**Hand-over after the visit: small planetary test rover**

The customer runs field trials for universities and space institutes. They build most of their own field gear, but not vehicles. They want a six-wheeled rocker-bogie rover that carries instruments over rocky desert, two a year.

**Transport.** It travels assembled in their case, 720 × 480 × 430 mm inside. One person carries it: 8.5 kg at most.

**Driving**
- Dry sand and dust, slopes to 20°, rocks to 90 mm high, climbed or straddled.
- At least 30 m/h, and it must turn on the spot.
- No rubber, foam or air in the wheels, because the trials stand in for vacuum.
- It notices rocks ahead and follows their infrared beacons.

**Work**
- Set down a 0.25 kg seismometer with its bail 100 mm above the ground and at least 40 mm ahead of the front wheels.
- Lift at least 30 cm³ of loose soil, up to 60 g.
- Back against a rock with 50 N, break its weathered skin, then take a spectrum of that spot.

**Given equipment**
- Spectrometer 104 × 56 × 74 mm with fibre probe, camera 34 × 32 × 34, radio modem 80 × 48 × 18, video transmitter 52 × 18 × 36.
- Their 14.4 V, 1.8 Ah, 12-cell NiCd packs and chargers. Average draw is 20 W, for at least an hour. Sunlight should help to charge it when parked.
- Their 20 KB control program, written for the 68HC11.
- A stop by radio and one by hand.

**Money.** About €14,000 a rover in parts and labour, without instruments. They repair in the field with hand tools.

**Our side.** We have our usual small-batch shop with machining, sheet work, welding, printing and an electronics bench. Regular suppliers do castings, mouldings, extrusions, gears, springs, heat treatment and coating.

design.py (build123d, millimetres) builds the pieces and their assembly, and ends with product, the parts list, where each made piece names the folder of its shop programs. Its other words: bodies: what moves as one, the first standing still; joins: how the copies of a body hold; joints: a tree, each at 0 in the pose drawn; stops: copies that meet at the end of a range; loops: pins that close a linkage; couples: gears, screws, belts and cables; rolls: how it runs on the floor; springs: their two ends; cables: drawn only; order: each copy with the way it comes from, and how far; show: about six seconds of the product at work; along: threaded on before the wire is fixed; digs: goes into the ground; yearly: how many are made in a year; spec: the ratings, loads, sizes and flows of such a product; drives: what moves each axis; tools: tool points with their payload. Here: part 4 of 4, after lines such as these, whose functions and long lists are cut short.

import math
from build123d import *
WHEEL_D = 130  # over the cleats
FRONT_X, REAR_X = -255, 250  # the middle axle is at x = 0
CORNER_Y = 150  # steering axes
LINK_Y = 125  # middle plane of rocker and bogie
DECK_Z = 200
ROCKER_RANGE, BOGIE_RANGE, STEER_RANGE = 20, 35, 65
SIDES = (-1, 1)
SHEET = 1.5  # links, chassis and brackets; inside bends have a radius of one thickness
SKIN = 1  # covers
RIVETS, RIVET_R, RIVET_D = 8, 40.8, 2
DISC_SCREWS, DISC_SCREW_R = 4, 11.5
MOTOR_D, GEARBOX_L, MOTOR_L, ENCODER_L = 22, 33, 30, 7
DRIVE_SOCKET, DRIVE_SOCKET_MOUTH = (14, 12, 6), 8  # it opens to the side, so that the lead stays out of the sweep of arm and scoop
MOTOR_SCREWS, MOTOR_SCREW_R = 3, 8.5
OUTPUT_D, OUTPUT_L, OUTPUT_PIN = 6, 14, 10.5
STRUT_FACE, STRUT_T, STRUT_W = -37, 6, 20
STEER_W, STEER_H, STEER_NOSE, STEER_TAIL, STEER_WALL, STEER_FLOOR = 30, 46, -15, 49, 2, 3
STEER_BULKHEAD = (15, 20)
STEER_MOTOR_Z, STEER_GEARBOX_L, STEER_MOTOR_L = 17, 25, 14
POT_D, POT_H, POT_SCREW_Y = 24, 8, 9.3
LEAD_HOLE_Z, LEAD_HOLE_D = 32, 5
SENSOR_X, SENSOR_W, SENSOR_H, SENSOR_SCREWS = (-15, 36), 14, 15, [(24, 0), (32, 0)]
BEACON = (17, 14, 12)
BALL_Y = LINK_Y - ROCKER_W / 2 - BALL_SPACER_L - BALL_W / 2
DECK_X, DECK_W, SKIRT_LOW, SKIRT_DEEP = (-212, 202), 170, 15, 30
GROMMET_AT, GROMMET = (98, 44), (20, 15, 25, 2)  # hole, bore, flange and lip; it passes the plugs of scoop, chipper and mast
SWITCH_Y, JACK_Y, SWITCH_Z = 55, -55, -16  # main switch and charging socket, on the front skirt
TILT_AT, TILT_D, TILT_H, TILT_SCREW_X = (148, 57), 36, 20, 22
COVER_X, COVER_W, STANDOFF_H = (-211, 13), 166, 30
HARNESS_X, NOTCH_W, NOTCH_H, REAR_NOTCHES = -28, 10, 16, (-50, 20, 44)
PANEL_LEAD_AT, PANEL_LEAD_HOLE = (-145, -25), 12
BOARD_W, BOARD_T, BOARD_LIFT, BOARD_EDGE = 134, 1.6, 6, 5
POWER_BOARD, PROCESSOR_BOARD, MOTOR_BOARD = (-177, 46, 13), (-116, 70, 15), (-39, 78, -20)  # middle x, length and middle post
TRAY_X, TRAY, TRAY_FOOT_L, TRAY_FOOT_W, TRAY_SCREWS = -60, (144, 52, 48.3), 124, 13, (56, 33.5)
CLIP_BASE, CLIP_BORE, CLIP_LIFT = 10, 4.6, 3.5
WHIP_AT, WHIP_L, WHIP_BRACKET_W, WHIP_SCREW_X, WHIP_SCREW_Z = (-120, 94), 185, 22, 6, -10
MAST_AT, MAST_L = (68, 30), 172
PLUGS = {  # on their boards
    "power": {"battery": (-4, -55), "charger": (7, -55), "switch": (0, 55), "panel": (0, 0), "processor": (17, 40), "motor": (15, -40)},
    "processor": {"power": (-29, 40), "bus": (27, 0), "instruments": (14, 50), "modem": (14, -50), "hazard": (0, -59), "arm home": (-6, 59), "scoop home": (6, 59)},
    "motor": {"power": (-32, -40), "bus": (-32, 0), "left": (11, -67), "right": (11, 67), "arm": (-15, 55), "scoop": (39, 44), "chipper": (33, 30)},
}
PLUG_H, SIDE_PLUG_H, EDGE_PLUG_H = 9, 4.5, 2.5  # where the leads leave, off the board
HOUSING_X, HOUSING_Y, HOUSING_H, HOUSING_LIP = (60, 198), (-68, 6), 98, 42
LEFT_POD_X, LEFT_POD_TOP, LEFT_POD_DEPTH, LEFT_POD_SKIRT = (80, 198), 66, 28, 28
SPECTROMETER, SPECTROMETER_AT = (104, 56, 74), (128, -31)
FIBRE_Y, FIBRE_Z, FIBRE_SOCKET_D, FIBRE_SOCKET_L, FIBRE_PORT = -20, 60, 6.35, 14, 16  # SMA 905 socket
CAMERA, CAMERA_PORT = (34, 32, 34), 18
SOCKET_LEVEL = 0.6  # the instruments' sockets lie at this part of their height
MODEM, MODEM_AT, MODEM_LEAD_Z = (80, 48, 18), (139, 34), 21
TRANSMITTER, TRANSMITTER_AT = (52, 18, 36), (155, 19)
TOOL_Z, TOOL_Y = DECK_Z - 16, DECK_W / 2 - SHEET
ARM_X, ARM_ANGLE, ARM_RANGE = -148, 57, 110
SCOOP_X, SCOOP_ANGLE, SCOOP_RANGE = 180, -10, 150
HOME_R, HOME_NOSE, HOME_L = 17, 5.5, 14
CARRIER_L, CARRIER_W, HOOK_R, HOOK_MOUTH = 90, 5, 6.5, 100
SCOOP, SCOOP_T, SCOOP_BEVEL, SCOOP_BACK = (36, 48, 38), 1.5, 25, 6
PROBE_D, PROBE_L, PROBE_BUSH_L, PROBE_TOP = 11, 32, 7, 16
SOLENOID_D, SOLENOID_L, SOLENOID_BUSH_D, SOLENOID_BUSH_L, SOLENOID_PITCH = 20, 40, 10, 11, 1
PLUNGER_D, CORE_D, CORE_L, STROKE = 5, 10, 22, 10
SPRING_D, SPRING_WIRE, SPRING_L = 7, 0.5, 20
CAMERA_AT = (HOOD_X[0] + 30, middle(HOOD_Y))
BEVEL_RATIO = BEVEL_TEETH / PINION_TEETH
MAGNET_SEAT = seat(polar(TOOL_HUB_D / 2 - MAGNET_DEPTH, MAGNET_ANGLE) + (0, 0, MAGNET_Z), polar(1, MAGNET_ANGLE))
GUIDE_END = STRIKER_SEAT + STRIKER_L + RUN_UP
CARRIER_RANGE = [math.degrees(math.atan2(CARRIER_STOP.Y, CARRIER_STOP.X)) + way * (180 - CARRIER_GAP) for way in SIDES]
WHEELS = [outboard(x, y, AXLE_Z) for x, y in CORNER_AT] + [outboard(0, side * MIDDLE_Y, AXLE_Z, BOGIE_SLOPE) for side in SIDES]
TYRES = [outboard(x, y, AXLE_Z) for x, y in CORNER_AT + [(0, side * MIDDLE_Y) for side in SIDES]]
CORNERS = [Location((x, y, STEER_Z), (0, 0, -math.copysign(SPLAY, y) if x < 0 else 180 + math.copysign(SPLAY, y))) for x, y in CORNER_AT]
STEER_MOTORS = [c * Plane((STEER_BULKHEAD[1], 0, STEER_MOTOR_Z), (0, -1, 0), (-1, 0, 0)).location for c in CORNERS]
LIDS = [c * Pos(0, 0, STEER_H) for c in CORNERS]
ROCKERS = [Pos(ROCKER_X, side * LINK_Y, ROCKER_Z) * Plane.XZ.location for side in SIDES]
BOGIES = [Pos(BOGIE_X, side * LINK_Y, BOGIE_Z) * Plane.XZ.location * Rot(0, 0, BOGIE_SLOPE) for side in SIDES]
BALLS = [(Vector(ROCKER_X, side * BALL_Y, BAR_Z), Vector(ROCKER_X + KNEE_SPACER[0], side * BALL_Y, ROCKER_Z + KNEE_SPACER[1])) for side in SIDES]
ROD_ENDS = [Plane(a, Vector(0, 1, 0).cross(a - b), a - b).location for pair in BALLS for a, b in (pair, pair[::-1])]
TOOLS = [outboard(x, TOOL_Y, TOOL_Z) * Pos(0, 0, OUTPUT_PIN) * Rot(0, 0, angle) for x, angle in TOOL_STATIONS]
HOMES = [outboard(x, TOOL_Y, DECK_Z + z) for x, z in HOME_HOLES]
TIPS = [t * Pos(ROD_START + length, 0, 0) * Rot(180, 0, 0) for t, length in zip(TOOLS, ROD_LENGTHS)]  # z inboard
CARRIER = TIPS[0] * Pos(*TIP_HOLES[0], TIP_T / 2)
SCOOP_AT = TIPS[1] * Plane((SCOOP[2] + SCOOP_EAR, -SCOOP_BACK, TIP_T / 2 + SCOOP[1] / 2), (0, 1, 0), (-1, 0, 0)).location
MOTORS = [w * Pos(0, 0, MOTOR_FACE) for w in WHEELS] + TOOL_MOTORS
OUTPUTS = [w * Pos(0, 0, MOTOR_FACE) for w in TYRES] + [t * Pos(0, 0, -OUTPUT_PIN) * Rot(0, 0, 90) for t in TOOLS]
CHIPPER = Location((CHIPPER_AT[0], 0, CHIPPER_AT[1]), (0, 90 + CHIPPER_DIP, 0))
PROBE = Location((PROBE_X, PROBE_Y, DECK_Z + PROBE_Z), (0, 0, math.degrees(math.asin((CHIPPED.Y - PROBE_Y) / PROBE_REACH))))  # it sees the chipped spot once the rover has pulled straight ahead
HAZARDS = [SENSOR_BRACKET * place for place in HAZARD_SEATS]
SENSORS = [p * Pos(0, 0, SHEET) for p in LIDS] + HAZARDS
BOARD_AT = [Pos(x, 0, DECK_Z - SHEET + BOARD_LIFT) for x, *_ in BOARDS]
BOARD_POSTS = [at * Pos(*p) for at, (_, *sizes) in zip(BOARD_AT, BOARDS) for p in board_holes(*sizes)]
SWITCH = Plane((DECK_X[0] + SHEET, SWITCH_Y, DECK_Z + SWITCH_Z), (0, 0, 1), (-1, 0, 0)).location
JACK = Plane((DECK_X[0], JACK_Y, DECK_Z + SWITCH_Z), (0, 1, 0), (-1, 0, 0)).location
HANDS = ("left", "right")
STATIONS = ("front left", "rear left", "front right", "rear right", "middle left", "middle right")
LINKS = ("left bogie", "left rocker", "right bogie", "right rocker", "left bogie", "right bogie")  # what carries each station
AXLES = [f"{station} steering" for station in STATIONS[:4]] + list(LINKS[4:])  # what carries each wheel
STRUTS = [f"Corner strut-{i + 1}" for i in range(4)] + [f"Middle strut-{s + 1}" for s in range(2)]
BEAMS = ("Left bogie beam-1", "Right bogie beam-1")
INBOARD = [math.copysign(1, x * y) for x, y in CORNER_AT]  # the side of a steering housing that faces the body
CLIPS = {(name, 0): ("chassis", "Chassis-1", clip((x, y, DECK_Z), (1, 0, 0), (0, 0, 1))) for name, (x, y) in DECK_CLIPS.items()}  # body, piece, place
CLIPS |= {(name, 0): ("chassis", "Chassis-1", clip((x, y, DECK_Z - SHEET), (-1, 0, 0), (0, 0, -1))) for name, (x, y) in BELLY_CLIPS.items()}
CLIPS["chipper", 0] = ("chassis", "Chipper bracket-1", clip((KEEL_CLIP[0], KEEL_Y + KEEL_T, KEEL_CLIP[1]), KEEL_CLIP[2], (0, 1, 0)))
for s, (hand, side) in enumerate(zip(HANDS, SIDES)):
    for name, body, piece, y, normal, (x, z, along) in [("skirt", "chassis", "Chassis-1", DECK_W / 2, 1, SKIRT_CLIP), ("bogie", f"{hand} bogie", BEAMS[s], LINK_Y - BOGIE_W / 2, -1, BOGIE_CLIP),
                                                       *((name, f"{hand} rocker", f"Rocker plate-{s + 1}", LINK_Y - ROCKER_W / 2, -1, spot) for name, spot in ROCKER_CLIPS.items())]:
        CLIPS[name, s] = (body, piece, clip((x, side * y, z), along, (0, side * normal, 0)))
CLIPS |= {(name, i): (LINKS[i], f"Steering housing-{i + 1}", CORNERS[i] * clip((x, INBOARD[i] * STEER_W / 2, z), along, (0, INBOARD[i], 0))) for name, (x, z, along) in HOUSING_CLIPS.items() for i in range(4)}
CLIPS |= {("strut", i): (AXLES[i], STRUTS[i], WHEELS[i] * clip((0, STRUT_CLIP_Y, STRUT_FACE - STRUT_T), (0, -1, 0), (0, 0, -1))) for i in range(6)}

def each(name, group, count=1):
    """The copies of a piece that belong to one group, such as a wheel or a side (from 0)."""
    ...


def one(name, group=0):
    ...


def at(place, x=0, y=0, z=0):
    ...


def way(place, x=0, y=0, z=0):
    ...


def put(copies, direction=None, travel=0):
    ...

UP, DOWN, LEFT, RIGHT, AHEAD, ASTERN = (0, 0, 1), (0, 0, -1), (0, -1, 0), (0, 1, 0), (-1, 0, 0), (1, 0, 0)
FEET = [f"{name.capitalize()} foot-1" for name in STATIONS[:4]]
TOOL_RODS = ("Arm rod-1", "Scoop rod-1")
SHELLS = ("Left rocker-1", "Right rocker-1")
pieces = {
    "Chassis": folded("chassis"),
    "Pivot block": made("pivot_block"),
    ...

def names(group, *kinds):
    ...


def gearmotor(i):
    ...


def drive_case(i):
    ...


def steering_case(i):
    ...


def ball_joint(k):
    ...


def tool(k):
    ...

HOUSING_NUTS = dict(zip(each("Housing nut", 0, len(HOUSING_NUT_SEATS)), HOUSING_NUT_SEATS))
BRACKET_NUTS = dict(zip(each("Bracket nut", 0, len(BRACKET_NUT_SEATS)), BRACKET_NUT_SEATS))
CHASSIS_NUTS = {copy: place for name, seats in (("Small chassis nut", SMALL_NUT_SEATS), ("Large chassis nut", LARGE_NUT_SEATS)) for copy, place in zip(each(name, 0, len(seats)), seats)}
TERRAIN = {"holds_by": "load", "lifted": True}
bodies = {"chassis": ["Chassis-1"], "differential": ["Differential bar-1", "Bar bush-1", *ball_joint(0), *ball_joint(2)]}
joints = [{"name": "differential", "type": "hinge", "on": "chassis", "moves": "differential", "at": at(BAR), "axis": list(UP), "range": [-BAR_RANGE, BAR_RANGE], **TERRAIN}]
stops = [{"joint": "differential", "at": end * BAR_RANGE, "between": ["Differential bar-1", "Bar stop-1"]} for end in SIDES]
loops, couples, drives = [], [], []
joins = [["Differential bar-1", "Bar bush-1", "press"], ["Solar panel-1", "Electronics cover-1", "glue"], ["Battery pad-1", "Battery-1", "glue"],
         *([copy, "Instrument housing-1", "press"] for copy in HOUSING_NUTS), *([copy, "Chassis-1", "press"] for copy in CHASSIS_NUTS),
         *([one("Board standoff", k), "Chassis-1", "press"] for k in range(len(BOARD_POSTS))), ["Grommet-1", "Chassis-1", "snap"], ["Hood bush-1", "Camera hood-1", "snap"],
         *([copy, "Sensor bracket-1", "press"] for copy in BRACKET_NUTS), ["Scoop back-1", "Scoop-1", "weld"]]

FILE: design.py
for s, hand in enumerate(HANDS):
    rocker, bogie, link = f"{hand} rocker", f"{hand} bogie", f"{hand} link"
    bodies[rocker] = [SHELLS[s], *names(s, "Rocker plate", "Rocker hub", ("Rocker spacer", 4), ("Outer rocker screw", 6), ("Inner rocker screw", 5), ("Rocker bush", 2), "Bogie pin"),
                      *names(2 + s, "Thrust washer", "Pivot cap"), *ball_joint(2 * s + 1), *steering_case(2 * s + 1)]
    bodies[bogie] = [BEAMS[s], *names(s, "Bogie hub", ("Bogie bush", 2), ("Bogie screw", 4), ("Strut screw", 2)), *steering_case(2 * s), *drive_case(4 + s)]
    bodies[link] = names(s, ("Rod end", 2), "Tie rod", ("Jam nut", 2))
    joints += [{"name": rocker, "type": "hinge", "on": "chassis", "moves": rocker, "at": at(ROCKERS[s]), "axis": list(RIGHT), "range": [-ROCKER_RANGE, ROCKER_RANGE], **TERRAIN},
               {"name": bogie, "type": "hinge", "on": rocker, "moves": bogie, "at": at(BOGIES[s]), "axis": list(RIGHT), "range": [-BOGIE_RANGE, BOGIE_RANGE], **TERRAIN},
               {"name": link, "type": "ball", "on": "differential", "moves": link, "at": list(BALLS[s][0]), "axis": way(ROD_ENDS[2 * s], z=1)}]
    loops.append({"between": [link, rocker], "at": list(BALLS[s][1]), "axis": list(RIGHT), "type": "ball"})
    stops += [{"joint": bogie, "at": end, "between": [BEAMS[s], spacer_copy]} for end, spacer_copy in zip((BOGIE_RANGE, -BOGIE_RANGE), each("Rocker spacer", s, 4))]
    joins += [[one("Rocker pin", s), "Pivot tube-1", "glue"], [one("Tube pin", s), "Pivot tube-1", "press"],
              [one("Rocker hub", s), SHELLS[s], "press"], [one("Rocker hub", s), one("Rocker plate", s), "press"], [one("Bogie hub", s), BEAMS[s], "press"],
              *([copy, one(f"{kind} hub", s), "press"] for kind in ("Rocker", "Bogie") for copy in each(f"{kind} bush", s, 2))]

for i, station in enumerate(STATIONS[:4]):
    steer, pinion_body = f"{station} steering", f"{station} pinion"
    bodies[steer] = [*drive_case(i), *names(i, "Steering shaft", "Strut pin", ("Stop pin", 2), ("Steering bearing inner", 2), "Shaft spacer", "Bevel wheel", "Steering nut", "Potentiometer rotor")]
    bodies[pinion_body] = names(i, "Bevel pinion", "Steering output")
    joints += [{"name": steer, "type": "hinge", "on": LINKS[i], "moves": steer, "at": at(CORNERS[i]), "axis": list(UP), "range": [-STEER_RANGE, STEER_RANGE]},
               {"name": pinion_body, "type": "hinge", "on": LINKS[i], "moves": pinion_body, "at": at(STEER_MOTORS[i]), "axis": way(STEER_MOTORS[i], z=1)}]
    couples.append({"follows": pinion_body, "drive": steer, "ratio": -BEVEL_RATIO, "between": names(i, "Bevel pinion", "Bevel wheel")})
    stops += [{"joint": steer, "at": end, "between": [one("Stop pin", 2 * i), FEET[i]]} for end in (-STEER_RANGE, STEER_RANGE)]
    drives.append({"joint": steer, "by": names(i, "Steering gearbox", "Steering output"), "rated": 2, "peak": 2.3, "speed": 4.2, "brake": True})
    joins += [[*names(i, "Steering shaft"), STRUTS[i], "glue"], [one("Strut pin", i), STRUTS[i], "press"], *([copy, STRUTS[i], "press"] for copy in each("Stop pin", i, 2)),
              *([copy, one("Steering lid", i), "press"] for copy in each("Lid nut", i, 2)), [*names(i, "Bevel pinion", "Steering output"), "glue"], [*names(i, "Lead grommet", "Steering housing"), "snap"],
              *([copy, FEET[i], "press"] for copy in each("Steering bearing outer", i, 2)), *([copy, one("Steering shaft", i), "press"] for copy in each("Steering bearing inner", i, 2)),
              [*names(i, "Beacon receiver", "Proximity sensor"), "glue"]]

for i, station in enumerate(STATIONS):
    wheel = f"{station} wheel"
    bodies[wheel] = names(i, "Output shaft", "Wheel bearing outer", "Hub", "Hub pin", "Seal ring", "Felt", ("Tyre side", 2), "Tread band", "Tyre ring", "Wheel disc", ("Rivet", RIVETS), ("Disc screw", DISC_SCREWS))
    joints.append({"name": wheel, "type": "hinge", "on": AXLES[i], "moves": wheel, "at": at(TYRES[i]), "axis": list(LEFT)})
    drives.append({"joint": wheel, "by": names(i, "Gearbox", "Output shaft"), "rated": 1.9, "peak": 5.9, "speed": 12, "brake": True})
    inner_side, outer_side = each("Tyre side", i, 2)
    joins += [[one("Drive housing", i), STRUTS[i], "clamp"], [*names(i, "Wheel bearing inner", "Drive housing"), "press"], [*names(i, "Wheel bearing outer", "Hub"), "press"], [*names(i, "Circlip", "Drive housing"), "snap"],
              [*names(i, "Hub pin", "Hub"), "press"], [*names(i, "Seal ring", "Hub"), "press"], [*names(i, "Felt", "Seal ring"), "glue"],
              [inner_side, one("Tyre ring", i), "weld"], [inner_side, one("Tread band", i), "weld"], [outer_side, one("Tread band", i), "weld"]]  # spot welds

bodies |= {"arm": [*tool(0), "Carrier washer-1", "Wave washer-1", "Carrier screw-1", "Carrier nut-1", "Carrier stop-1"], "carrier": ["Carrier link-1"],
           "scoop": [*tool(1), "Scoop-1", "Scoop back-1", *each("Scoop screw", 0, 2)], "striker": ["Plunger-1", "Chipper tip-1"]}
joints += [{"name": "arm", "type": "hinge", "on": "chassis", "moves": "arm", "at": at(TOOLS[0]), "axis": list(LEFT), "range": [0, ARM_RANGE]},
           {"name": "carrier", "type": "hinge", "on": "arm", "moves": "carrier", "at": at(CARRIER), "axis": list(LEFT), "range": CARRIER_RANGE, "holds_by": ["Wave washer-1", "Carrier link-1"]},
           {"name": "scoop", "type": "hinge", "on": "chassis", "moves": "scoop", "at": at(TOOLS[1]), "axis": list(LEFT), "range": [0, SCOOP_RANGE]},
           {"name": "chipper", "type": "slide", "on": "chassis", "moves": "striker", "at": at(CHIPPER), "axis": way(CHIPPER, z=1), "range": [0, STROKE]}]
stops += [{"joint": "carrier", "at": end, "between": ["Carrier link-1", "Carrier stop-1"]} for end in CARRIER_RANGE]
stops += [{"joint": "chipper", "at": end, "between": ["Plunger-1", "Solenoid-1"]} for end in (0, STROKE)]
drives += [*({"joint": name, "by": names(6 + k, "Gearbox", "Output shaft"), "rated": 1.9, "peak": 5.9, "speed": 12, "brake": True} for k, name in enumerate(("arm", "scoop"))),
           {"joint": "chipper", "by": ["Solenoid-1", "Plunger-1"], "rated": 12, "peak": 25, "speed": 2000}]  # 31 g meet the rock with 0.06 to 0.1 J
for k in range(2):
    joins += [[one("Hub pin", 6 + k), one("Tool hub", k), "press"], [*names(k, "Rod pin", "Tool hub"), "press"], [*names(k, "Tip pin", "Tip block"), "press"],
              [TOOL_RODS[k], one("Tool hub", k), "glue"], [TOOL_RODS[k], one("Tip block", k), "glue"], [*names(k, "Home magnet", "Tool hub"), "glue"]]
for k, (body, piece, _) in enumerate(CLIPS.values()):
    bodies[body].append(one("Cable clip", k))
    joins.append([one("Cable clip", k), piece, "glue"])


# ---- Order of assembly
def tyre_steps(i):
    out, back = way(TYRES[i], z=1), way(TYRES[i], z=-1)
    inner_side, outer_side = each("Tyre side", i, 2)
    return [{"group": f"tyre {i + 1}", "steps": [put(inner_side), put(one("Tyre ring", i), back, 10), put(one("Tread band", i), out, 25), put(outer_side, out, 25),
                                                 put(one("Wheel disc", i), out, 10), put(each("Rivet", i, RIVETS), out, 10)]},
            put(f"@tyre {i + 1}", out, 85), put(each("Disc screw", i, DISC_SCREWS), out, 12)]


def drive_steps(i):
    out, back = way(WHEELS[i], z=1), way(WHEELS[i], z=-1)
    return [{"group": f"drive {i + 1}", "steps": [
        put(one("Drive housing", i)), put(names(i, "Wheel bearing inner", "Wheel bearing outer"), out, 40), put(one("Circlip", i), out, 35), put(gearmotor(i), back, 90),
        put(each("Motor screw", i, MOTOR_SCREWS), out, 15), put(one("Hub", i), out, 60), put(one("Hub pin", i), way(OUTPUTS[i], x=1), 30), put(one("Seal ring", i), back, 55), put(one("Felt", i), back, 55)]},
        put(f"@drive {i + 1}", out, 20), put(names(i, "Key screw", "Clamp screw"), way(WHEELS[i], x=1), 25)]


def corner_group(i):
    inboard = way(CORNERS[i], x=1)
    low, high = zip(each("Steering bearing inner", i, 2), each("Steering bearing outer", i, 2))
    return {"group": f"corner {i + 1}", "steps": [
        put(FEET[i]), put(list(low), UP, 25), put(names(i, "Bearing spacer", "Shaft spacer"), UP, 20), put(list(high), UP, 10),
        {"group": f"fork {i + 1}", "steps": [put(STRUTS[i]), put(one("Steering shaft", i), UP, 10), put(one("Strut pin", i), ASTERN, 25), put(each("Stop pin", i, 2), UP, 10)]},
        put(f"@fork {i + 1}", DOWN, 70), put(one("Steering housing", i), UP, 50), put(each("Housing screw", i, 3), UP, 60),
        put(one("Bevel wheel", i), UP, 50), put(one("Steering nut", i), UP, 40), put(one("Lead grommet", i), way(CORNERS[i], x=-1), 8),
        {"group": f"steering drive {i + 1}", "steps": [put(names(i, "Steering gearbox", "Steering motor", "Steering output")), put(one("Bevel pinion", i), way(CORNERS[i], x=-1), 10)]},
        put(f"@steering drive {i + 1}", inboard, 50), put(each("Flange screw", i, 2), inboard, 40),
        {"group": f"lid {i + 1}", "steps": [put(one("Steering lid", i)), put(each("Lid nut", i, 2), DOWN, 50), put(names(i, "Potentiometer", "Potentiometer rotor"), DOWN, 50), put(each("Potentiometer screw", i, 2), UP, 10)]},
        put(f"@lid {i + 1}", UP, 50), put(each("Lid screw", i, 2), UP, 10), put(one("Proximity sensor", i), UP, 10), put(each("Sensor screw", i, 2), UP, 25),
        put(one("Beacon receiver", i), UP, 10), *drive_steps(i)]}


def side_steps(s):
    out, back = (LEFT, RIGHT) if s == 0 else (RIGHT, LEFT)
    outer_screws, bogie_screws = each("Outer rocker screw", s, 6), each("Bogie screw", s, 4)
    bushes = lambda kind: [put(copy, direction, 10) for copy, direction in zip(each(f"{kind} bush", s, 2), (back, out))]
    return [{"group": f"side {s + 1}", "steps": [
        put(SHELLS[s]), put(one("Rocker hub", s), back, 35), put(each("Rocker spacer", s, 4), back, 35), put(outer_screws[:4], out, 12),
        corner_group(2 * s + 1), put(f"@corner {2 * s + 2}", ASTERN, 40), put(outer_screws[4:], out, 12),
        put(one("Rocker plate", s), back, 8), put(each("Inner rocker screw", s, 5), back, 12), *bushes("Rocker"),
        {"group": f"bogie {s + 1}", "steps": [
            put(BEAMS[s]), put(one("Bogie hub", s), out, 30), *bushes("Bogie"), put(STRUTS[4 + s], way(BOGIES[s], y=-1), 45), put(each("Strut screw", s, 2), way(BOGIES[s], y=1), 12),
            corner_group(2 * s), put(f"@corner {2 * s + 1}", AHEAD, 40), put(bogie_screws[:2], RIGHT, 12), put(bogie_screws[2:], LEFT, 12), *drive_steps(4 + s)]},
        put(f"@bogie {s + 1}", DOWN, 120), put(one("Bogie pin", s), back, 45), put(one("Thrust washer", 2 + s), out, 12), put(one("Pivot cap", 2 + s), out, 12)]},
        put(f"@side {s + 1}", out, 50), put(one("Thrust washer", s), out, 12), put(one("Pivot cap", s), out, 12),
        put(one("Ball spacer", 2 * s), out, 8), put(one("Ball spacer", 2 * s + 1), back, 8),
        {"group": f"link {s + 1}", "steps": [put(one("Tie rod", s)), *(step for k in (2 * s, 2 * s + 1) for step in (
            put(one("Jam nut", k), way(ROD_ENDS[k], z=1), 15), put(names(k, "Rod end", "Rod end ball"), way(ROD_ENDS[k], z=1), 15)))]},
        put(f"@link {s + 1}", UP, 30), put(one("Ball screw", 2 * s), out, 25), put(one("Ball screw", 2 * s + 1), back, 25)]


def tool_steps(k):
    along, inboard = way(TOOLS[k], x=1), way(TIPS[k], z=1)
    head = [[put("Carrier washer-1", inboard, 8), put("Carrier link-1", inboard, 8), put("Wave washer-1", inboard, 8), put(["Carrier screw-1", "Carrier stop-1"], inboard, 20), put("Carrier nut-1", RIGHT, 8)],
            [{"group": "bucket", "steps": [put("Scoop-1"), put("Scoop back-1", way(SCOOP_AT, x=-1), 25)]}, put("@bucket", inboard, 10), put(each("Scoop screw", 0, 2), inboard, 60)]][k]
    return [{"put": gearmotor(6 + k), "path": [[0, -OUTPUT_L - 2, 0], [0, 0, -40]]}, put(each("Tool motor screw", k, MOTOR_SCREWS), RIGHT, 12),
            put(one("Home switch", k), LEFT, 8), put(one("Home nut", k), RIGHT, 8),
            {"group": f"tool {k + 1}", "steps": [put(one("Tool hub", k)), put(one("Home magnet", k), way(TOOLS[k] * MAGNET_SEAT, z=1), 5), put(TOOL_RODS[k], along, 15), put(one("Tip block", k), along, 15),
                                                 put(names(k, "Rod pin", "Tip pin"), RIGHT, 15), *head]},
            put(f"@tool {k + 1}", RIGHT, 12), put(one("Hub pin", 6 + k), way(TOOLS[k], y=1), 25)]


deck_screws, pod_screws, instrument_screws = each("Deck screw", 0, 9), each("Pod screw", 0, 8), each("Instrument screw", 0, 4)
order = [
    put("Chassis-1"), *(put(copy, way(place, z=1), 5) for copy, place in CHASSIS_NUTS.items()), put(each("Board standoff", 0, len(BOARD_POSTS)), DOWN, 10), put("Grommet-1", UP, 8),
    put(each("Pivot block", 0, 3), DOWN, 40), put(each("Block screw", 0, 2), UP, 12), put(["Differential post-1", "Bar stop-1"], UP, 10), put(names(0, ("Post screw", 2), ("Bar stop screw", 2)), UP, 15),
    {"group": "axle", "steps": [put("Pivot tube-1"), put("Rocker pin-1", LEFT, 25), put("Rocker pin-2", RIGHT, 25), put(each("Tube pin", 0, 2), AHEAD, 15)]}, put("@axle", LEFT, 260), put(each("Set screw", 0, 3), DOWN, 10),
    {"group": "bar", "steps": [put("Differential bar-1"), put("Bar bush-1", DOWN, 10)]}, put("@bar", UP, 25), put("Thrust washer-5", UP, 12), put("Bar nut-1", UP, 12),
    put("Main switch-1", ASTERN, 18), put("Switch nut-1", AHEAD, 20), put("Charging socket-1", AHEAD, 18), put("Socket nut-1", ASTERN, 15), *tool_steps(0), *tool_steps(1),
    {"group": "hazard sensors", "steps": [put("Sensor bracket-1"), *(put(copy, way(place, z=1), 5) for copy, place in BRACKET_NUTS.items()),
                                          put(each("Proximity sensor", 0, len(SENSORS))[len(LIDS):], way(HAZARDS[0], z=1), 10), put(each("Sensor screw", 0, 2 * len(SENSORS))[2 * len(LIDS):], way(HAZARDS[0], z=1), 25)]},
    put("@hazard sensors", DOWN, 30), put(each("Shelf screw", 0, 2), AHEAD, 10),
    {"group": "pack", "steps": [put("Battery tray-1"), put("Battery-1", UP, 55), put("Battery pad-1", UP, 8)]}, put("@pack", DOWN, 40), put(each("Tray screw", 0, 4), DOWN, 55),
    put(["Power board-1", "Processor board-1", "Motor board-1"], UP, 15), put(each("Board screw", 0, len(BOARD_POSTS)), UP, 12), put(each("Cover standoff", 0, 4), UP, 12),
    put("Whip bracket-1", RIGHT, 10), put(each("Bracket screw", 0, 2), RIGHT, 22),
    put(["Spectrometer-1", "Video transmitter-1", "Inclinometer-1"], UP, 15), put(each("Spectrometer screw", 0, 2) + deck_screws[:4], UP, 80),
    {"group": "housing", "steps": [put("Instrument housing-1"), *(put(copy, way(place, z=1), 5) for copy, place in HOUSING_NUTS.items())]},
    put("@housing", UP, 100), put(deck_screws[4:7], UP, 10), put(each("Tab screw", 0, 2), DOWN, 10), put(each("Pod standoff", 0, 2), LEFT, 10),
    put("Radio modem-1", LEFT, 10), put(instrument_screws[:2], LEFT, 10), put("Camera-1", UP, 10), put(instrument_screws[2:], UP, 10),
    put("Left pod-1", LEFT, 30), put(pod_screws[:2] + each("Skirt screw", 0, 2), LEFT, 10), put("Right pod-1", UP, 70), put(pod_screws[2:4], RIGHT, 10), put(deck_screws[7:], UP, 10),
    put("Camera hood-1", UP, 50), put(pod_screws[4:], UP, 10), put("Hood bush-1", AHEAD, 5),
    put("Probe bracket-1", ASTERN, 10), put(each("Gallows screw", 0, 2), ASTERN, 12), put("Probe-1", DOWN, 20), put("Probe nut-1", UP, 16),
    {"group": "chipper", "steps": [put("Chipper bracket-1"), put(["Solenoid-1", "Plunger-1", "Return spring-1"], way(CHIPPER, z=-1), 20), put("Chipper tip-1", way(CHIPPER, z=1), 10), put("Chipper guide-1", way(CHIPPER, z=1), 55)]},
    put("@chipper", DOWN, 30), put(each("Keel screw", 0, 2), DOWN, 12),
    put(["Whip antenna-1", "Video mast-1"], UP, 12), put(each("Antenna nut", 0, 2), DOWN, 10),
    *side_steps(0), *side_steps(1),
    *(put(one("Cable clip", k), way(place, z=1), 1.5) for k, (_, _, place) in enumerate(CLIPS.values())),
    {"group": "cover", "steps": [put("Electronics cover-1"), put("Solar panel-1", UP, 10)]}, put("@cover", UP, 40), put(each("Cover screw", 0, 4), UP, 10),  # plugged in before it is lowered
    *(step for i in range(6) for step in tyre_steps(i)),
]


# ---- Electrics
# Rails. Battery: 14.4 V, 1.8 Ah NiCd, through the main switch and a 5 A fuse on the power board; the 18 V 4 W panel floats it through a diode.
#   A 180 mA charger feeds it from the socket on the front skirt, through a diode of its own. The main switch is also the stop by hand.
#   VBAT 12 to 17.4 V, 0.6 A: spectrometer, camera, video transmitter and modem, by way of the processor board.
#   VM 14.4 V, 4 A peak: VBAT through the stop relay, to all bridges and the chipper. The relay drops on reset, on a watchdog timeout and on a radio stop.
#   5 V, 0.5 A: a step-down module on VBAT, for the processor and, through the ribbon, encoders, potentiometers and sensors.
#   5 V, 0.3 A: a second module on VM, on the motor board, for the bridges' logic and their three shift registers.
# Motors, 12 V and 0.35 A stalled, each on half an L293D (0.6 A, drops 2.3 V) of the motor board; the magnetic detents brake without current.
#   Each steering motor has 150 ohms in series (R4 to R7): a jammed wheel draws 66 mA and puts 1.3 N m on the pinion, 240 MPa at the root of a tooth.
#   The potentiometers end the steering at 62 degrees, short of its stops. After each reset, arm and scoop run back to their home switches and count from there.
#   U1 and U2: left front, middle and rear wheel and left front steering. U3: left rear steering and arm. U4 and U5: the right side likewise. U6: right rear steering and scoop.
#   The left and right harness (20 cores each) carry them, the arm and the scoop have a lead of their own. Chipper, 3.3 A at 15% duty: MOSFET Q1 with its gate driver U11, and the chipper lead.
# Inputs, by the same harnesses and the ribbon to the 68HC711E20 (20 KB of EPROM): eight encoders on port C; four potentiometers, both inclinometer axes, the spectrometer and VBAT on port E;
#   the four corner sensors on port A; the three hazard sensors, both home switches and the beacon receivers (a side's two share one open-collector line) through a shift register on port D.
#   The home switches and beacon lines have 10k pull-ups. That register has its own clock on port B, so it is read with the stop relay open, when the lines to the motor board are held low.
#   The modem is on the serial port, and spectra go out as they are read; coaxial leads feed whip and mast, a fibre joins probe and spectrometer.
# Battery, charger, main switch, arm, hazard sensors and home switches plug in from below, through windows of the deck.
def via(body, point, heading, place=Location()):
    return [body, at(place, *point), way(place, *Vector(heading).normalized())]


def deck(*stations):
    return [via("chassis", point, heading) for point, heading in stations]


def held(name, k=0, sense=1):
    body, _, place = CLIPS[name, k]
    return via(body, (0, 0, 0), (sense, 0, 0), place)


def plug(board, name, height=PLUG_H):
    return Vector(at(BOARD_AT[list(PLUGS).index(board)], *PLUGS[board][name], BOARD_T + height))


def belly_plug(board, name):
    return plug(board, name, -BOARD_T - PLUG_H)


def lead(d, colour, *stations):
    return {"d": d, "finish": f"{colour} plastic", "through": list(stations)}


def arch(start, end, rise):
    """Up from one point, across, and down to another."""
    across = Vector(end.X - start.X, end.Y - start.Y).normalized()
    tops = [start + across * rise + (0, 0, rise), Vector(end.X, end.Y, start.Z + rise) - across * rise]
    return deck((start, UP), *((p, across) for p in tops[:1 + ((tops[1] - tops[0]).dot(across) > 1)]), (Vector(end.X, end.Y, start.Z), DOWN), *([(end, DOWN)] if end.Z < start.Z else []))


def drive_socket(i):
    """Where the lead enters a wheel's or a tool's gearmotor."""
    level = -GEARBOX_L - MOTOR_L - ENCODER_L - DRIVE_SOCKET[2] / 2
    return via([*AXLES, "chassis", "chassis"][i], (0, DRIVE_SOCKET_MOUTH - 2, level), (0, -1, 0), MOTORS[i])


def corner_leads(i):
    local = lambda x, v, z, *heading: via(LINKS[i], (x, INBOARD[i] * v, z), (heading[0], INBOARD[i] * heading[1], heading[2]), CORNERS[i])
    source = ("tail" if i % 2 else "bogie", i // 2)
    flank, tail, eye = STEER_W / 2 + CLIP_LIFT, STEER_BULKHEAD[1] + STEER_GEARBOX_L + STEER_MOTOR_L + 3, STEER_H + SHEET + SENSOR_H / 2
    nose, strut = -INBOARD[i], STRUT_FACE - STRUT_T - CLIP_LIFT  # the steering's slack bows round the side of the strut that is away from the link
    slack = [via(AXLES[i], (nose * x, y, z), (nose * u, v, w), WHEELS[i]) for (x, y, z), (u, v, w) in (((36, 84, -32), (0, -1, -0.7)), ((10, 64, strut + 1), (-1, -0.9, -0.2)))]
    return [lead(3, "white", held(*source), local(62, flank - 2, 16, -3, 0.6, 1), held("housing", i)),
            lead(2, "red", held(*source), local(tail + 24, 7, STEER_MOTOR_Z - 2, -1, -0.3, 0.8), local(tail, 0, STEER_MOTOR_Z + 3, -1, 0, 0)),
            lead(2.4, "white", held("housing", i), held("loop", i), *slack, held("strut", i), drive_socket(i)),
            lead(1.6, "red", held("housing", i), local(STEER_NOSE - 4, flank + 1, LEAD_HOLE_Z - 3, -1, 0, 0.1), local(STEER_NOSE - 14, 9, LEAD_HOLE_Z, 0, -1, 0), local(STEER_NOSE - 4, 0, LEAD_HOLE_Z, 1, 0, 0),
                 local(STEER_NOSE + 1, 0, LEAD_HOLE_Z, 1, 0, 0), local(-8, 0, STEER_H - POT_H, 0, 0, 1)),
            lead(1.6, "white", held("housing", i, -1), local(46, flank, 38, 0.2, 0, 1), local(47, 8, eye - 1, -0.3, -1, 0.2), local(SENSOR_X[1], 0, eye, -1, 0, 0)),
            lead(1.2, "white", held("housing", i), local(16, flank, 38, 0, 0, 1), local(14, 8, eye + 11, -0.3, -1, 0.4), local(SENSOR_X[0] + BEACON[0] + 1, 0, eye + 13, -1, 0, 0))]


def side_leads(s):
    side, bogie, start = SIDES[s], LINKS[4 + s], plug("motor", HANDS[s], SIDE_PLUG_H)
    return [lead(4, "white", *deck((start, (0, side, 0)), (start + (0, side * 9, 0), (0, side, 0)), ((HARNESS_X, side * (DECK_W / 2 + CLIP_LIFT), DECK_Z - 2), DOWN)), held("skirt", s),
                 via(LINKS[2 * s + 1], (-8, side * (BALL_Y - 0.5), 156), (1, side * 0.15, -0.2)), held("pivot", s)),  # slack for the rocker
            lead(3, "white", held("pivot", s), held("tail", s)),
            lead(3.4, "white", held("pivot", s, -1), held("belly", s), held("nose", s), via(bogie, (-112, side * (BALL_Y + 2), 108), AHEAD), held("bogie", s)),  # slack for the bogie
            lead(2.4, "black", held("bogie", s, -1), via(bogie, (-135, side * (LINK_Y - 8), 125), (1, side * 0.4, -0.1)), via(bogie, (-60, side * LINK_Y, 123), ASTERN),
                 via(bogie, (-14, side * (LINK_Y + 1), 132), ASTERN), held("strut", 4 + s), drive_socket(4 + s))]


REAR_HOLE = Vector(*GROMMET_AT, DECK_Z - 4)
TOOL_TAIL_Y = TOOL_Y - GEARBOX_L - MOTOR_L - ENCODER_L - DRIVE_SOCKET[2] / 2
OVER, ON_DECK, UNDER = DECK_Z + 24, DECK_Z + CLIP_LIFT, DECK_Z - 14  # heights at which leads run
SPECTROMETER_SOCKET = Vector(SPECTROMETER_AT[0] - SPECTROMETER[0] / 2 + 2, SPECTROMETER_AT[1], DECK_Z + SOCKET_LEVEL * SPECTROMETER[2])
TRANSMITTER_SOCKET = Vector(TRANSMITTER_AT[0] - TRANSMITTER[0] / 2 + 2, TRANSMITTER_AT[1], DECK_Z + SOCKET_LEVEL * TRANSMITTER[2])
MODEM_SOCKET = Vector(MODEM_AT[0] - MODEM[0] / 2 + 2, HOUSING_Y[0] - SOCKET_LEVEL * MODEM[2], DECK_Z + MODEM_AT[1])
CAMERA_SOCKET = Vector(CAMERA_AT[0] - CAMERA[1] / 2 + 2, CAMERA_AT[1], DECK_Z + HOUSING_H + SOCKET_LEVEL * CAMERA[2])


def rearward(name, y):
    """From the processor board over the motor board to a notch of the cover."""
    start = plug("processor", name)
    return deck((start, UP), (Vector(start.X + 9, start.Y, OVER), ASTERN), ((-30, y, OVER), ASTERN), ((COVER_X[1], y, ON_DECK + 0.5), (1, 0, -0.1)))


cables = [
    *(lead(1.8, colour, *deck((belly_plug("power", "battery") + (2 * k, 0, 0), DOWN), ((-170 + k, -47 - k, UNDER - 2), (1, 0.8, 0)), ((-152 + k, -20, UNDER + 4), RIGHT),
                              ((TRAY_X - TRAY[0] / 2 - 5, -3 - k, DECK_Z - 7), ASTERN), ((TRAY_X - TRAY[0] / 2 + 4, -3 - k, DECK_Z - 7), ASTERN))) for colour, k in (("red", -1), ("black", 1))),
    *(lead(1.4, colour, *deck((belly_plug("power", "charger") + (0, k, 0), DOWN), ((-180, JACK_Y + k - 5, UNDER - 5), AHEAD)), via("chassis", (k, 0, -13), UP, JACK)) for colour, k in (("red", 1), ("black", -1))),
    *(lead(1.8, "red", *deck((belly_plug("power", "switch") + (2 * k, 0, 0), DOWN)), via("chassis", (-4.5 * k, 0, -15), UP, SWITCH)) for k in SIDES),
    lead(2.4, "red", *deck((plug("power", "panel"), UP), ((POWER_BOARD[0], 9, OVER - 1), RIGHT), ((-158, 28, OVER - 1), ASTERN), ((-125, 28, OVER - 1), ASTERN), ((-104, 2, OVER - 1), LEFT),
                           ((-125, PANEL_LEAD_AT[1], OVER - 1), AHEAD), ((PANEL_LEAD_AT[0] + 8, PANEL_LEAD_AT[1], OVER - 1), AHEAD), ((*PANEL_LEAD_AT, DECK_Z + STANDOFF_H + SKIN), UP))),  # 180 long, so that the cover lifts clear
    lead(2.4, "white", *arch(plug("power", "processor"), plug("processor", "power"), 7.5)),
    lead(2.8, "red", *arch(plug("power", "motor"), plug("motor", "power"), 9)),
    lead(1, "grey", *arch(plug("processor", "bus"), plug("motor", "bus"), 9)),  # 26-core ribbon
    *(cable for s in range(2) for cable in side_leads(s)),
    *(cable for i in range(4) for cable in corner_leads(i)),
    lead(2.4, "white", *deck((belly_plug("motor", "arm"), DOWN), ((-66, 52, UNDER - 2), (-1, -0.2, -0.1)), ((ARM_X + 14, 40, TOOL_Z - 14), (-1, -0.7, -0.3)), ((ARM_X, TOOL_TAIL_Y + 10, TOOL_Z - 19), LEFT)), drive_socket(6)),
    lead(2.4, "white", *deck((plug("motor", "scoop", EDGE_PLUG_H), ASTERN)), held("scoop"), *deck((REAR_HOLE + (-10, 2, 14), ASTERN), (REAR_HOLE + (0, 2, 5), DOWN), (REAR_HOLE + (0, 2, 0), DOWN),
                                                                                                 ((120, 32, UNDER - 4), (1, -0.6, -0.3)), ((SCOOP_X - 12, TOOL_TAIL_Y, TOOL_Z - 19), ASTERN)), drive_socket(7)),
    lead(2.4, "red", *deck((plug("motor", "chipper"), UP), ((2, 28, OVER - 2), (1, -0.3, -0.3)), ((COVER_X[1], REAR_NOTCHES[1] + 2, DECK_Z + 11), (1, 0, -0.3)), ((62, 37, ON_DECK + 2), (1, 0.2, 0)), (REAR_HOLE + (-10, -2, 14), ASTERN),
                           (REAR_HOLE + (0, -2, 5), DOWN), (REAR_HOLE + (0, -2, 0), DOWN), ((112, 20, UNDER - 4), (1, -1, -0.3)), ((160, -8, 167), (1, -0.2, -0.25))), held("chipper"),
         *deck(((222, -7, 146), (1, 0.3, -0.4))), via("chassis", (SOLENOID_D / 2 - 2, 0, -SOLENOID_L), UP, CHIPPER)),
    lead(1.6, "black", via("chassis", (0, 0, -HOME_L), DOWN, HOMES[0]), *deck(((-160, 58, TOOL_Z - 8), (0.3, -0.3, -1)), ((ARM_X, 57, TOOL_Z - 15), ASTERN), ((-128, 59, TOOL_Z - 5), (0.7, 0, 1)), (belly_plug("processor", "arm home"), UP))),
    lead(1.6, "black", via("chassis", (0, 0, -HOME_L), DOWN, HOMES[1]), *deck(((158, 61, TOOL_Z - 9), (-1, 0, 0.6))), held("home rear"), held("home front"),
         *deck(((-98, 61, UNDER + 2), AHEAD), (belly_plug("processor", "scoop home"), UP))),
    *(lead(1.6, "white", via("chassis", (SENSOR_X[1], 0, SENSOR_H / 2), ASTERN, place), *deck(((-160 + 2 * k, -22 + 4 * k, TOOL_Z - 5), (0.5, -1, 0)), ((-128, -52 + 2 * k, TOOL_Z), (1, -0.7, 0.2)),
                                                                                             (belly_plug("processor", "hazard") + (2 * k - 2, 0, 0), UP))) for k, place in enumerate(HAZARDS)),
    lead(3, "white", *deck(((SPECTROMETER_AT[0] + SPECTROMETER[0] / 2 + FIBRE_SOCKET_L, FIBRE_Y, DECK_Z + FIBRE_Z), ASTERN), ((236, 6, DECK_Z + FIBRE_Z - 1), (1, 1.1, -0.1))), via("chassis", (0, 0, PROBE_TOP), DOWN, PROBE)),  # the fibre
    lead(2.8, "white", *rearward("instruments", REAR_NOTCHES[1]), held("instruments")),
    lead(2, "white", held("instruments"), *deck(((56, 17, ON_DECK + 5), (1, -0.3, 0.5)), ((68, 0, DECK_Z + 30), (0, -1, 1)), (SPECTROMETER_SOCKET + (-10, 9, 0), LEFT), (SPECTROMETER_SOCKET, ASTERN))),
    lead(2, "red", held("instruments"), *deck(((62, 18, ON_DECK), (1, -0.2, 0)), ((HOUSING_X[0] + 50, 2, DECK_Z + 14), (1, 0, 0.2)), (TRANSMITTER_SOCKET + (0, -3, 0), (1, 0.6, 0)))),
    lead(1.6, "white", held("instruments"), *deck(((58, 22, ON_DECK), ASTERN), ((82, 26, ON_DECK + 4), (1, 1, 0)), ((88, 58, ON_DECK + 4), (1, 1, 0)), ((TILT_AT[0] - TILT_D / 2, TILT_AT[1], DECK_Z + 6), ASTERN))),
    lead(3, "white", *deck((CAMERA_SOCKET, AHEAD), (CAMERA_SOCKET + (-18, 0, 0), AHEAD), ((76, -22, CAMERA_SOCKET.Z - 4), (-0.2, 1, -0.5)), ((76, 5, DECK_Z + HOUSING_H + 4), (0, 1, -0.5)),
                           ((80, 13, DECK_Z + 76), (0.3, 0, -1)), ((94, 7, DECK_Z + 42), (0.6, -0.4, -1)), ((112, 1.5, DECK_Z + 28), (1, 0, -0.3)), (TRANSMITTER_SOCKET + (0, -1, 1.5), (1, 0.6, 0)))),
    lead(1.6, "black", *deck((TRANSMITTER_SOCKET + (0, -1, -1.5), (-1, -0.6, 0)), ((HOUSING_X[0] + 51, 2, DECK_Z + 18), AHEAD), ((98, 14, DECK_Z + 14), RIGHT), (REAR_HOLE + (4, -10, 15), RIGHT),
                             (REAR_HOLE + (4, -1, 6), DOWN), (REAR_HOLE + (3, -1, -3), (-0.5, 0, -1)), ((83, 36, UNDER - 4), (-1, -0.4, 0)), ((*MAST_AT, DECK_Z - 7), UP))),
    lead(2, "white", *rearward("modem", REAR_NOTCHES[0]), *deck(((44, -62, ON_DECK + 1), (1, -0.9, 0)), ((66, -78, DECK_Z + 9), (1, -0.1, 0.5)), (Vector(LEFT_POD_X[0], MODEM_SOCKET.Y, DECK_Z + MODEM_LEAD_Z), (1, 0, 1.1)), (MODEM_SOCKET, ASTERN))),
    lead(1.6, "black", *deck((MODEM_SOCKET + (0, -1, -3), AHEAD), ((90, -86, DECK_Z + 18), (0, -0.4, -1)), ((88, -90, DECK_Z - 26), DOWN), ((80, -76, DECK_Z - 38), (-0.5, 1, 0)), ((56, -30, DECK_Z - 32), (-0.5, 1, 0)),
                             ((20, 30, DECK_Z - 28), (-1, 1, 0.2)), ((-95, 72, DECK_Z - 24), (-1, 0.4, 0)), ((*WHIP_AT, DECK_Z - 7), UP))),
]

SPOT_TURN = math.degrees(math.atan2((REAR_X - FRONT_X) / 2, CORNER_Y))
STEERED = AXLES[:4]
product = {
    "name": "Rocker-bogie microrover",
    "yearly": 2,
    "pieces": pieces,
    "bodies": bodies,
    "joins": joins,
    "joints": joints,
    "loops": loops,
    "stops": stops,
    "couples": couples,
    "drives": drives,
    "tools": [{"on": "Carrier link-1", "at": at(CARRIER, x=-CARRIER_L), "payload_kg": 0.25}, {"on": "Scoop-1", "at": at(SCOOP_AT, x=SCOOP[0] / 2), "payload_kg": 0.06}],
    "springs": [{"copy": "Return spring-1", "from": ["chassis", at(CHIPPER, z=-SOLENOID_L)], "to": ["striker", at(CHIPPER, z=-SOLENOID_L - SPRING_L)]}],
    "rolls": {"along": list(AHEAD), "wheels": [[f"{station} wheel", *each("Tyre side", i, 2)] for i, station in enumerate(STATIONS)]},
    "digs": ["Scoop-1"],
    "cables": cables,
    "order": order,
    "show": [
        {"move": {"carrier": CARRIER_RANGE[1]}, "seconds": 0.5},
        {"move": {"roll": 250}, "seconds": 1.2},
        {"move": {"arm": 80}, "seconds": 0.8},
        {"move": {"roll": 130}, "seconds": 0.6},
        {"move": {"arm": 0, "scoop": SCOOP_RANGE}, "seconds": 1.2},
        *({"move": {"chipper": end}, "seconds": 0.15} for end in (STROKE, 0, STROKE, 0)),
        {"move": {"scoop": 0}, "seconds": 0.7},
        {"move": {name: sign * SPOT_TURN for name, sign in zip(STEERED, (-1, 1, 1, -1))}, "seconds": 0.9},
        {"move": {name: 0 for name in STEERED}, "seconds": 0.7},
        {"move": {"left bogie": 20, "right bogie": -20, "left rocker": 10}, "seconds": 0.8},
        {"move": {"left bogie": 0, "right bogie": 0, "left rocker": 0}, "seconds": 0.8},
    ],
    "spec": {"grams": 7000, "size": [REAR_X - FRONT_X + WHEEL_D, None, None], "volts": 14.4, "watts": 20,
             "loads": [{"on": "Chipper guide-1", "newtons": 50, "way": list(AHEAD), "at": at(CHIPPER, z=GUIDE_END)}]},  # all the wheels' pull, against a rock
}
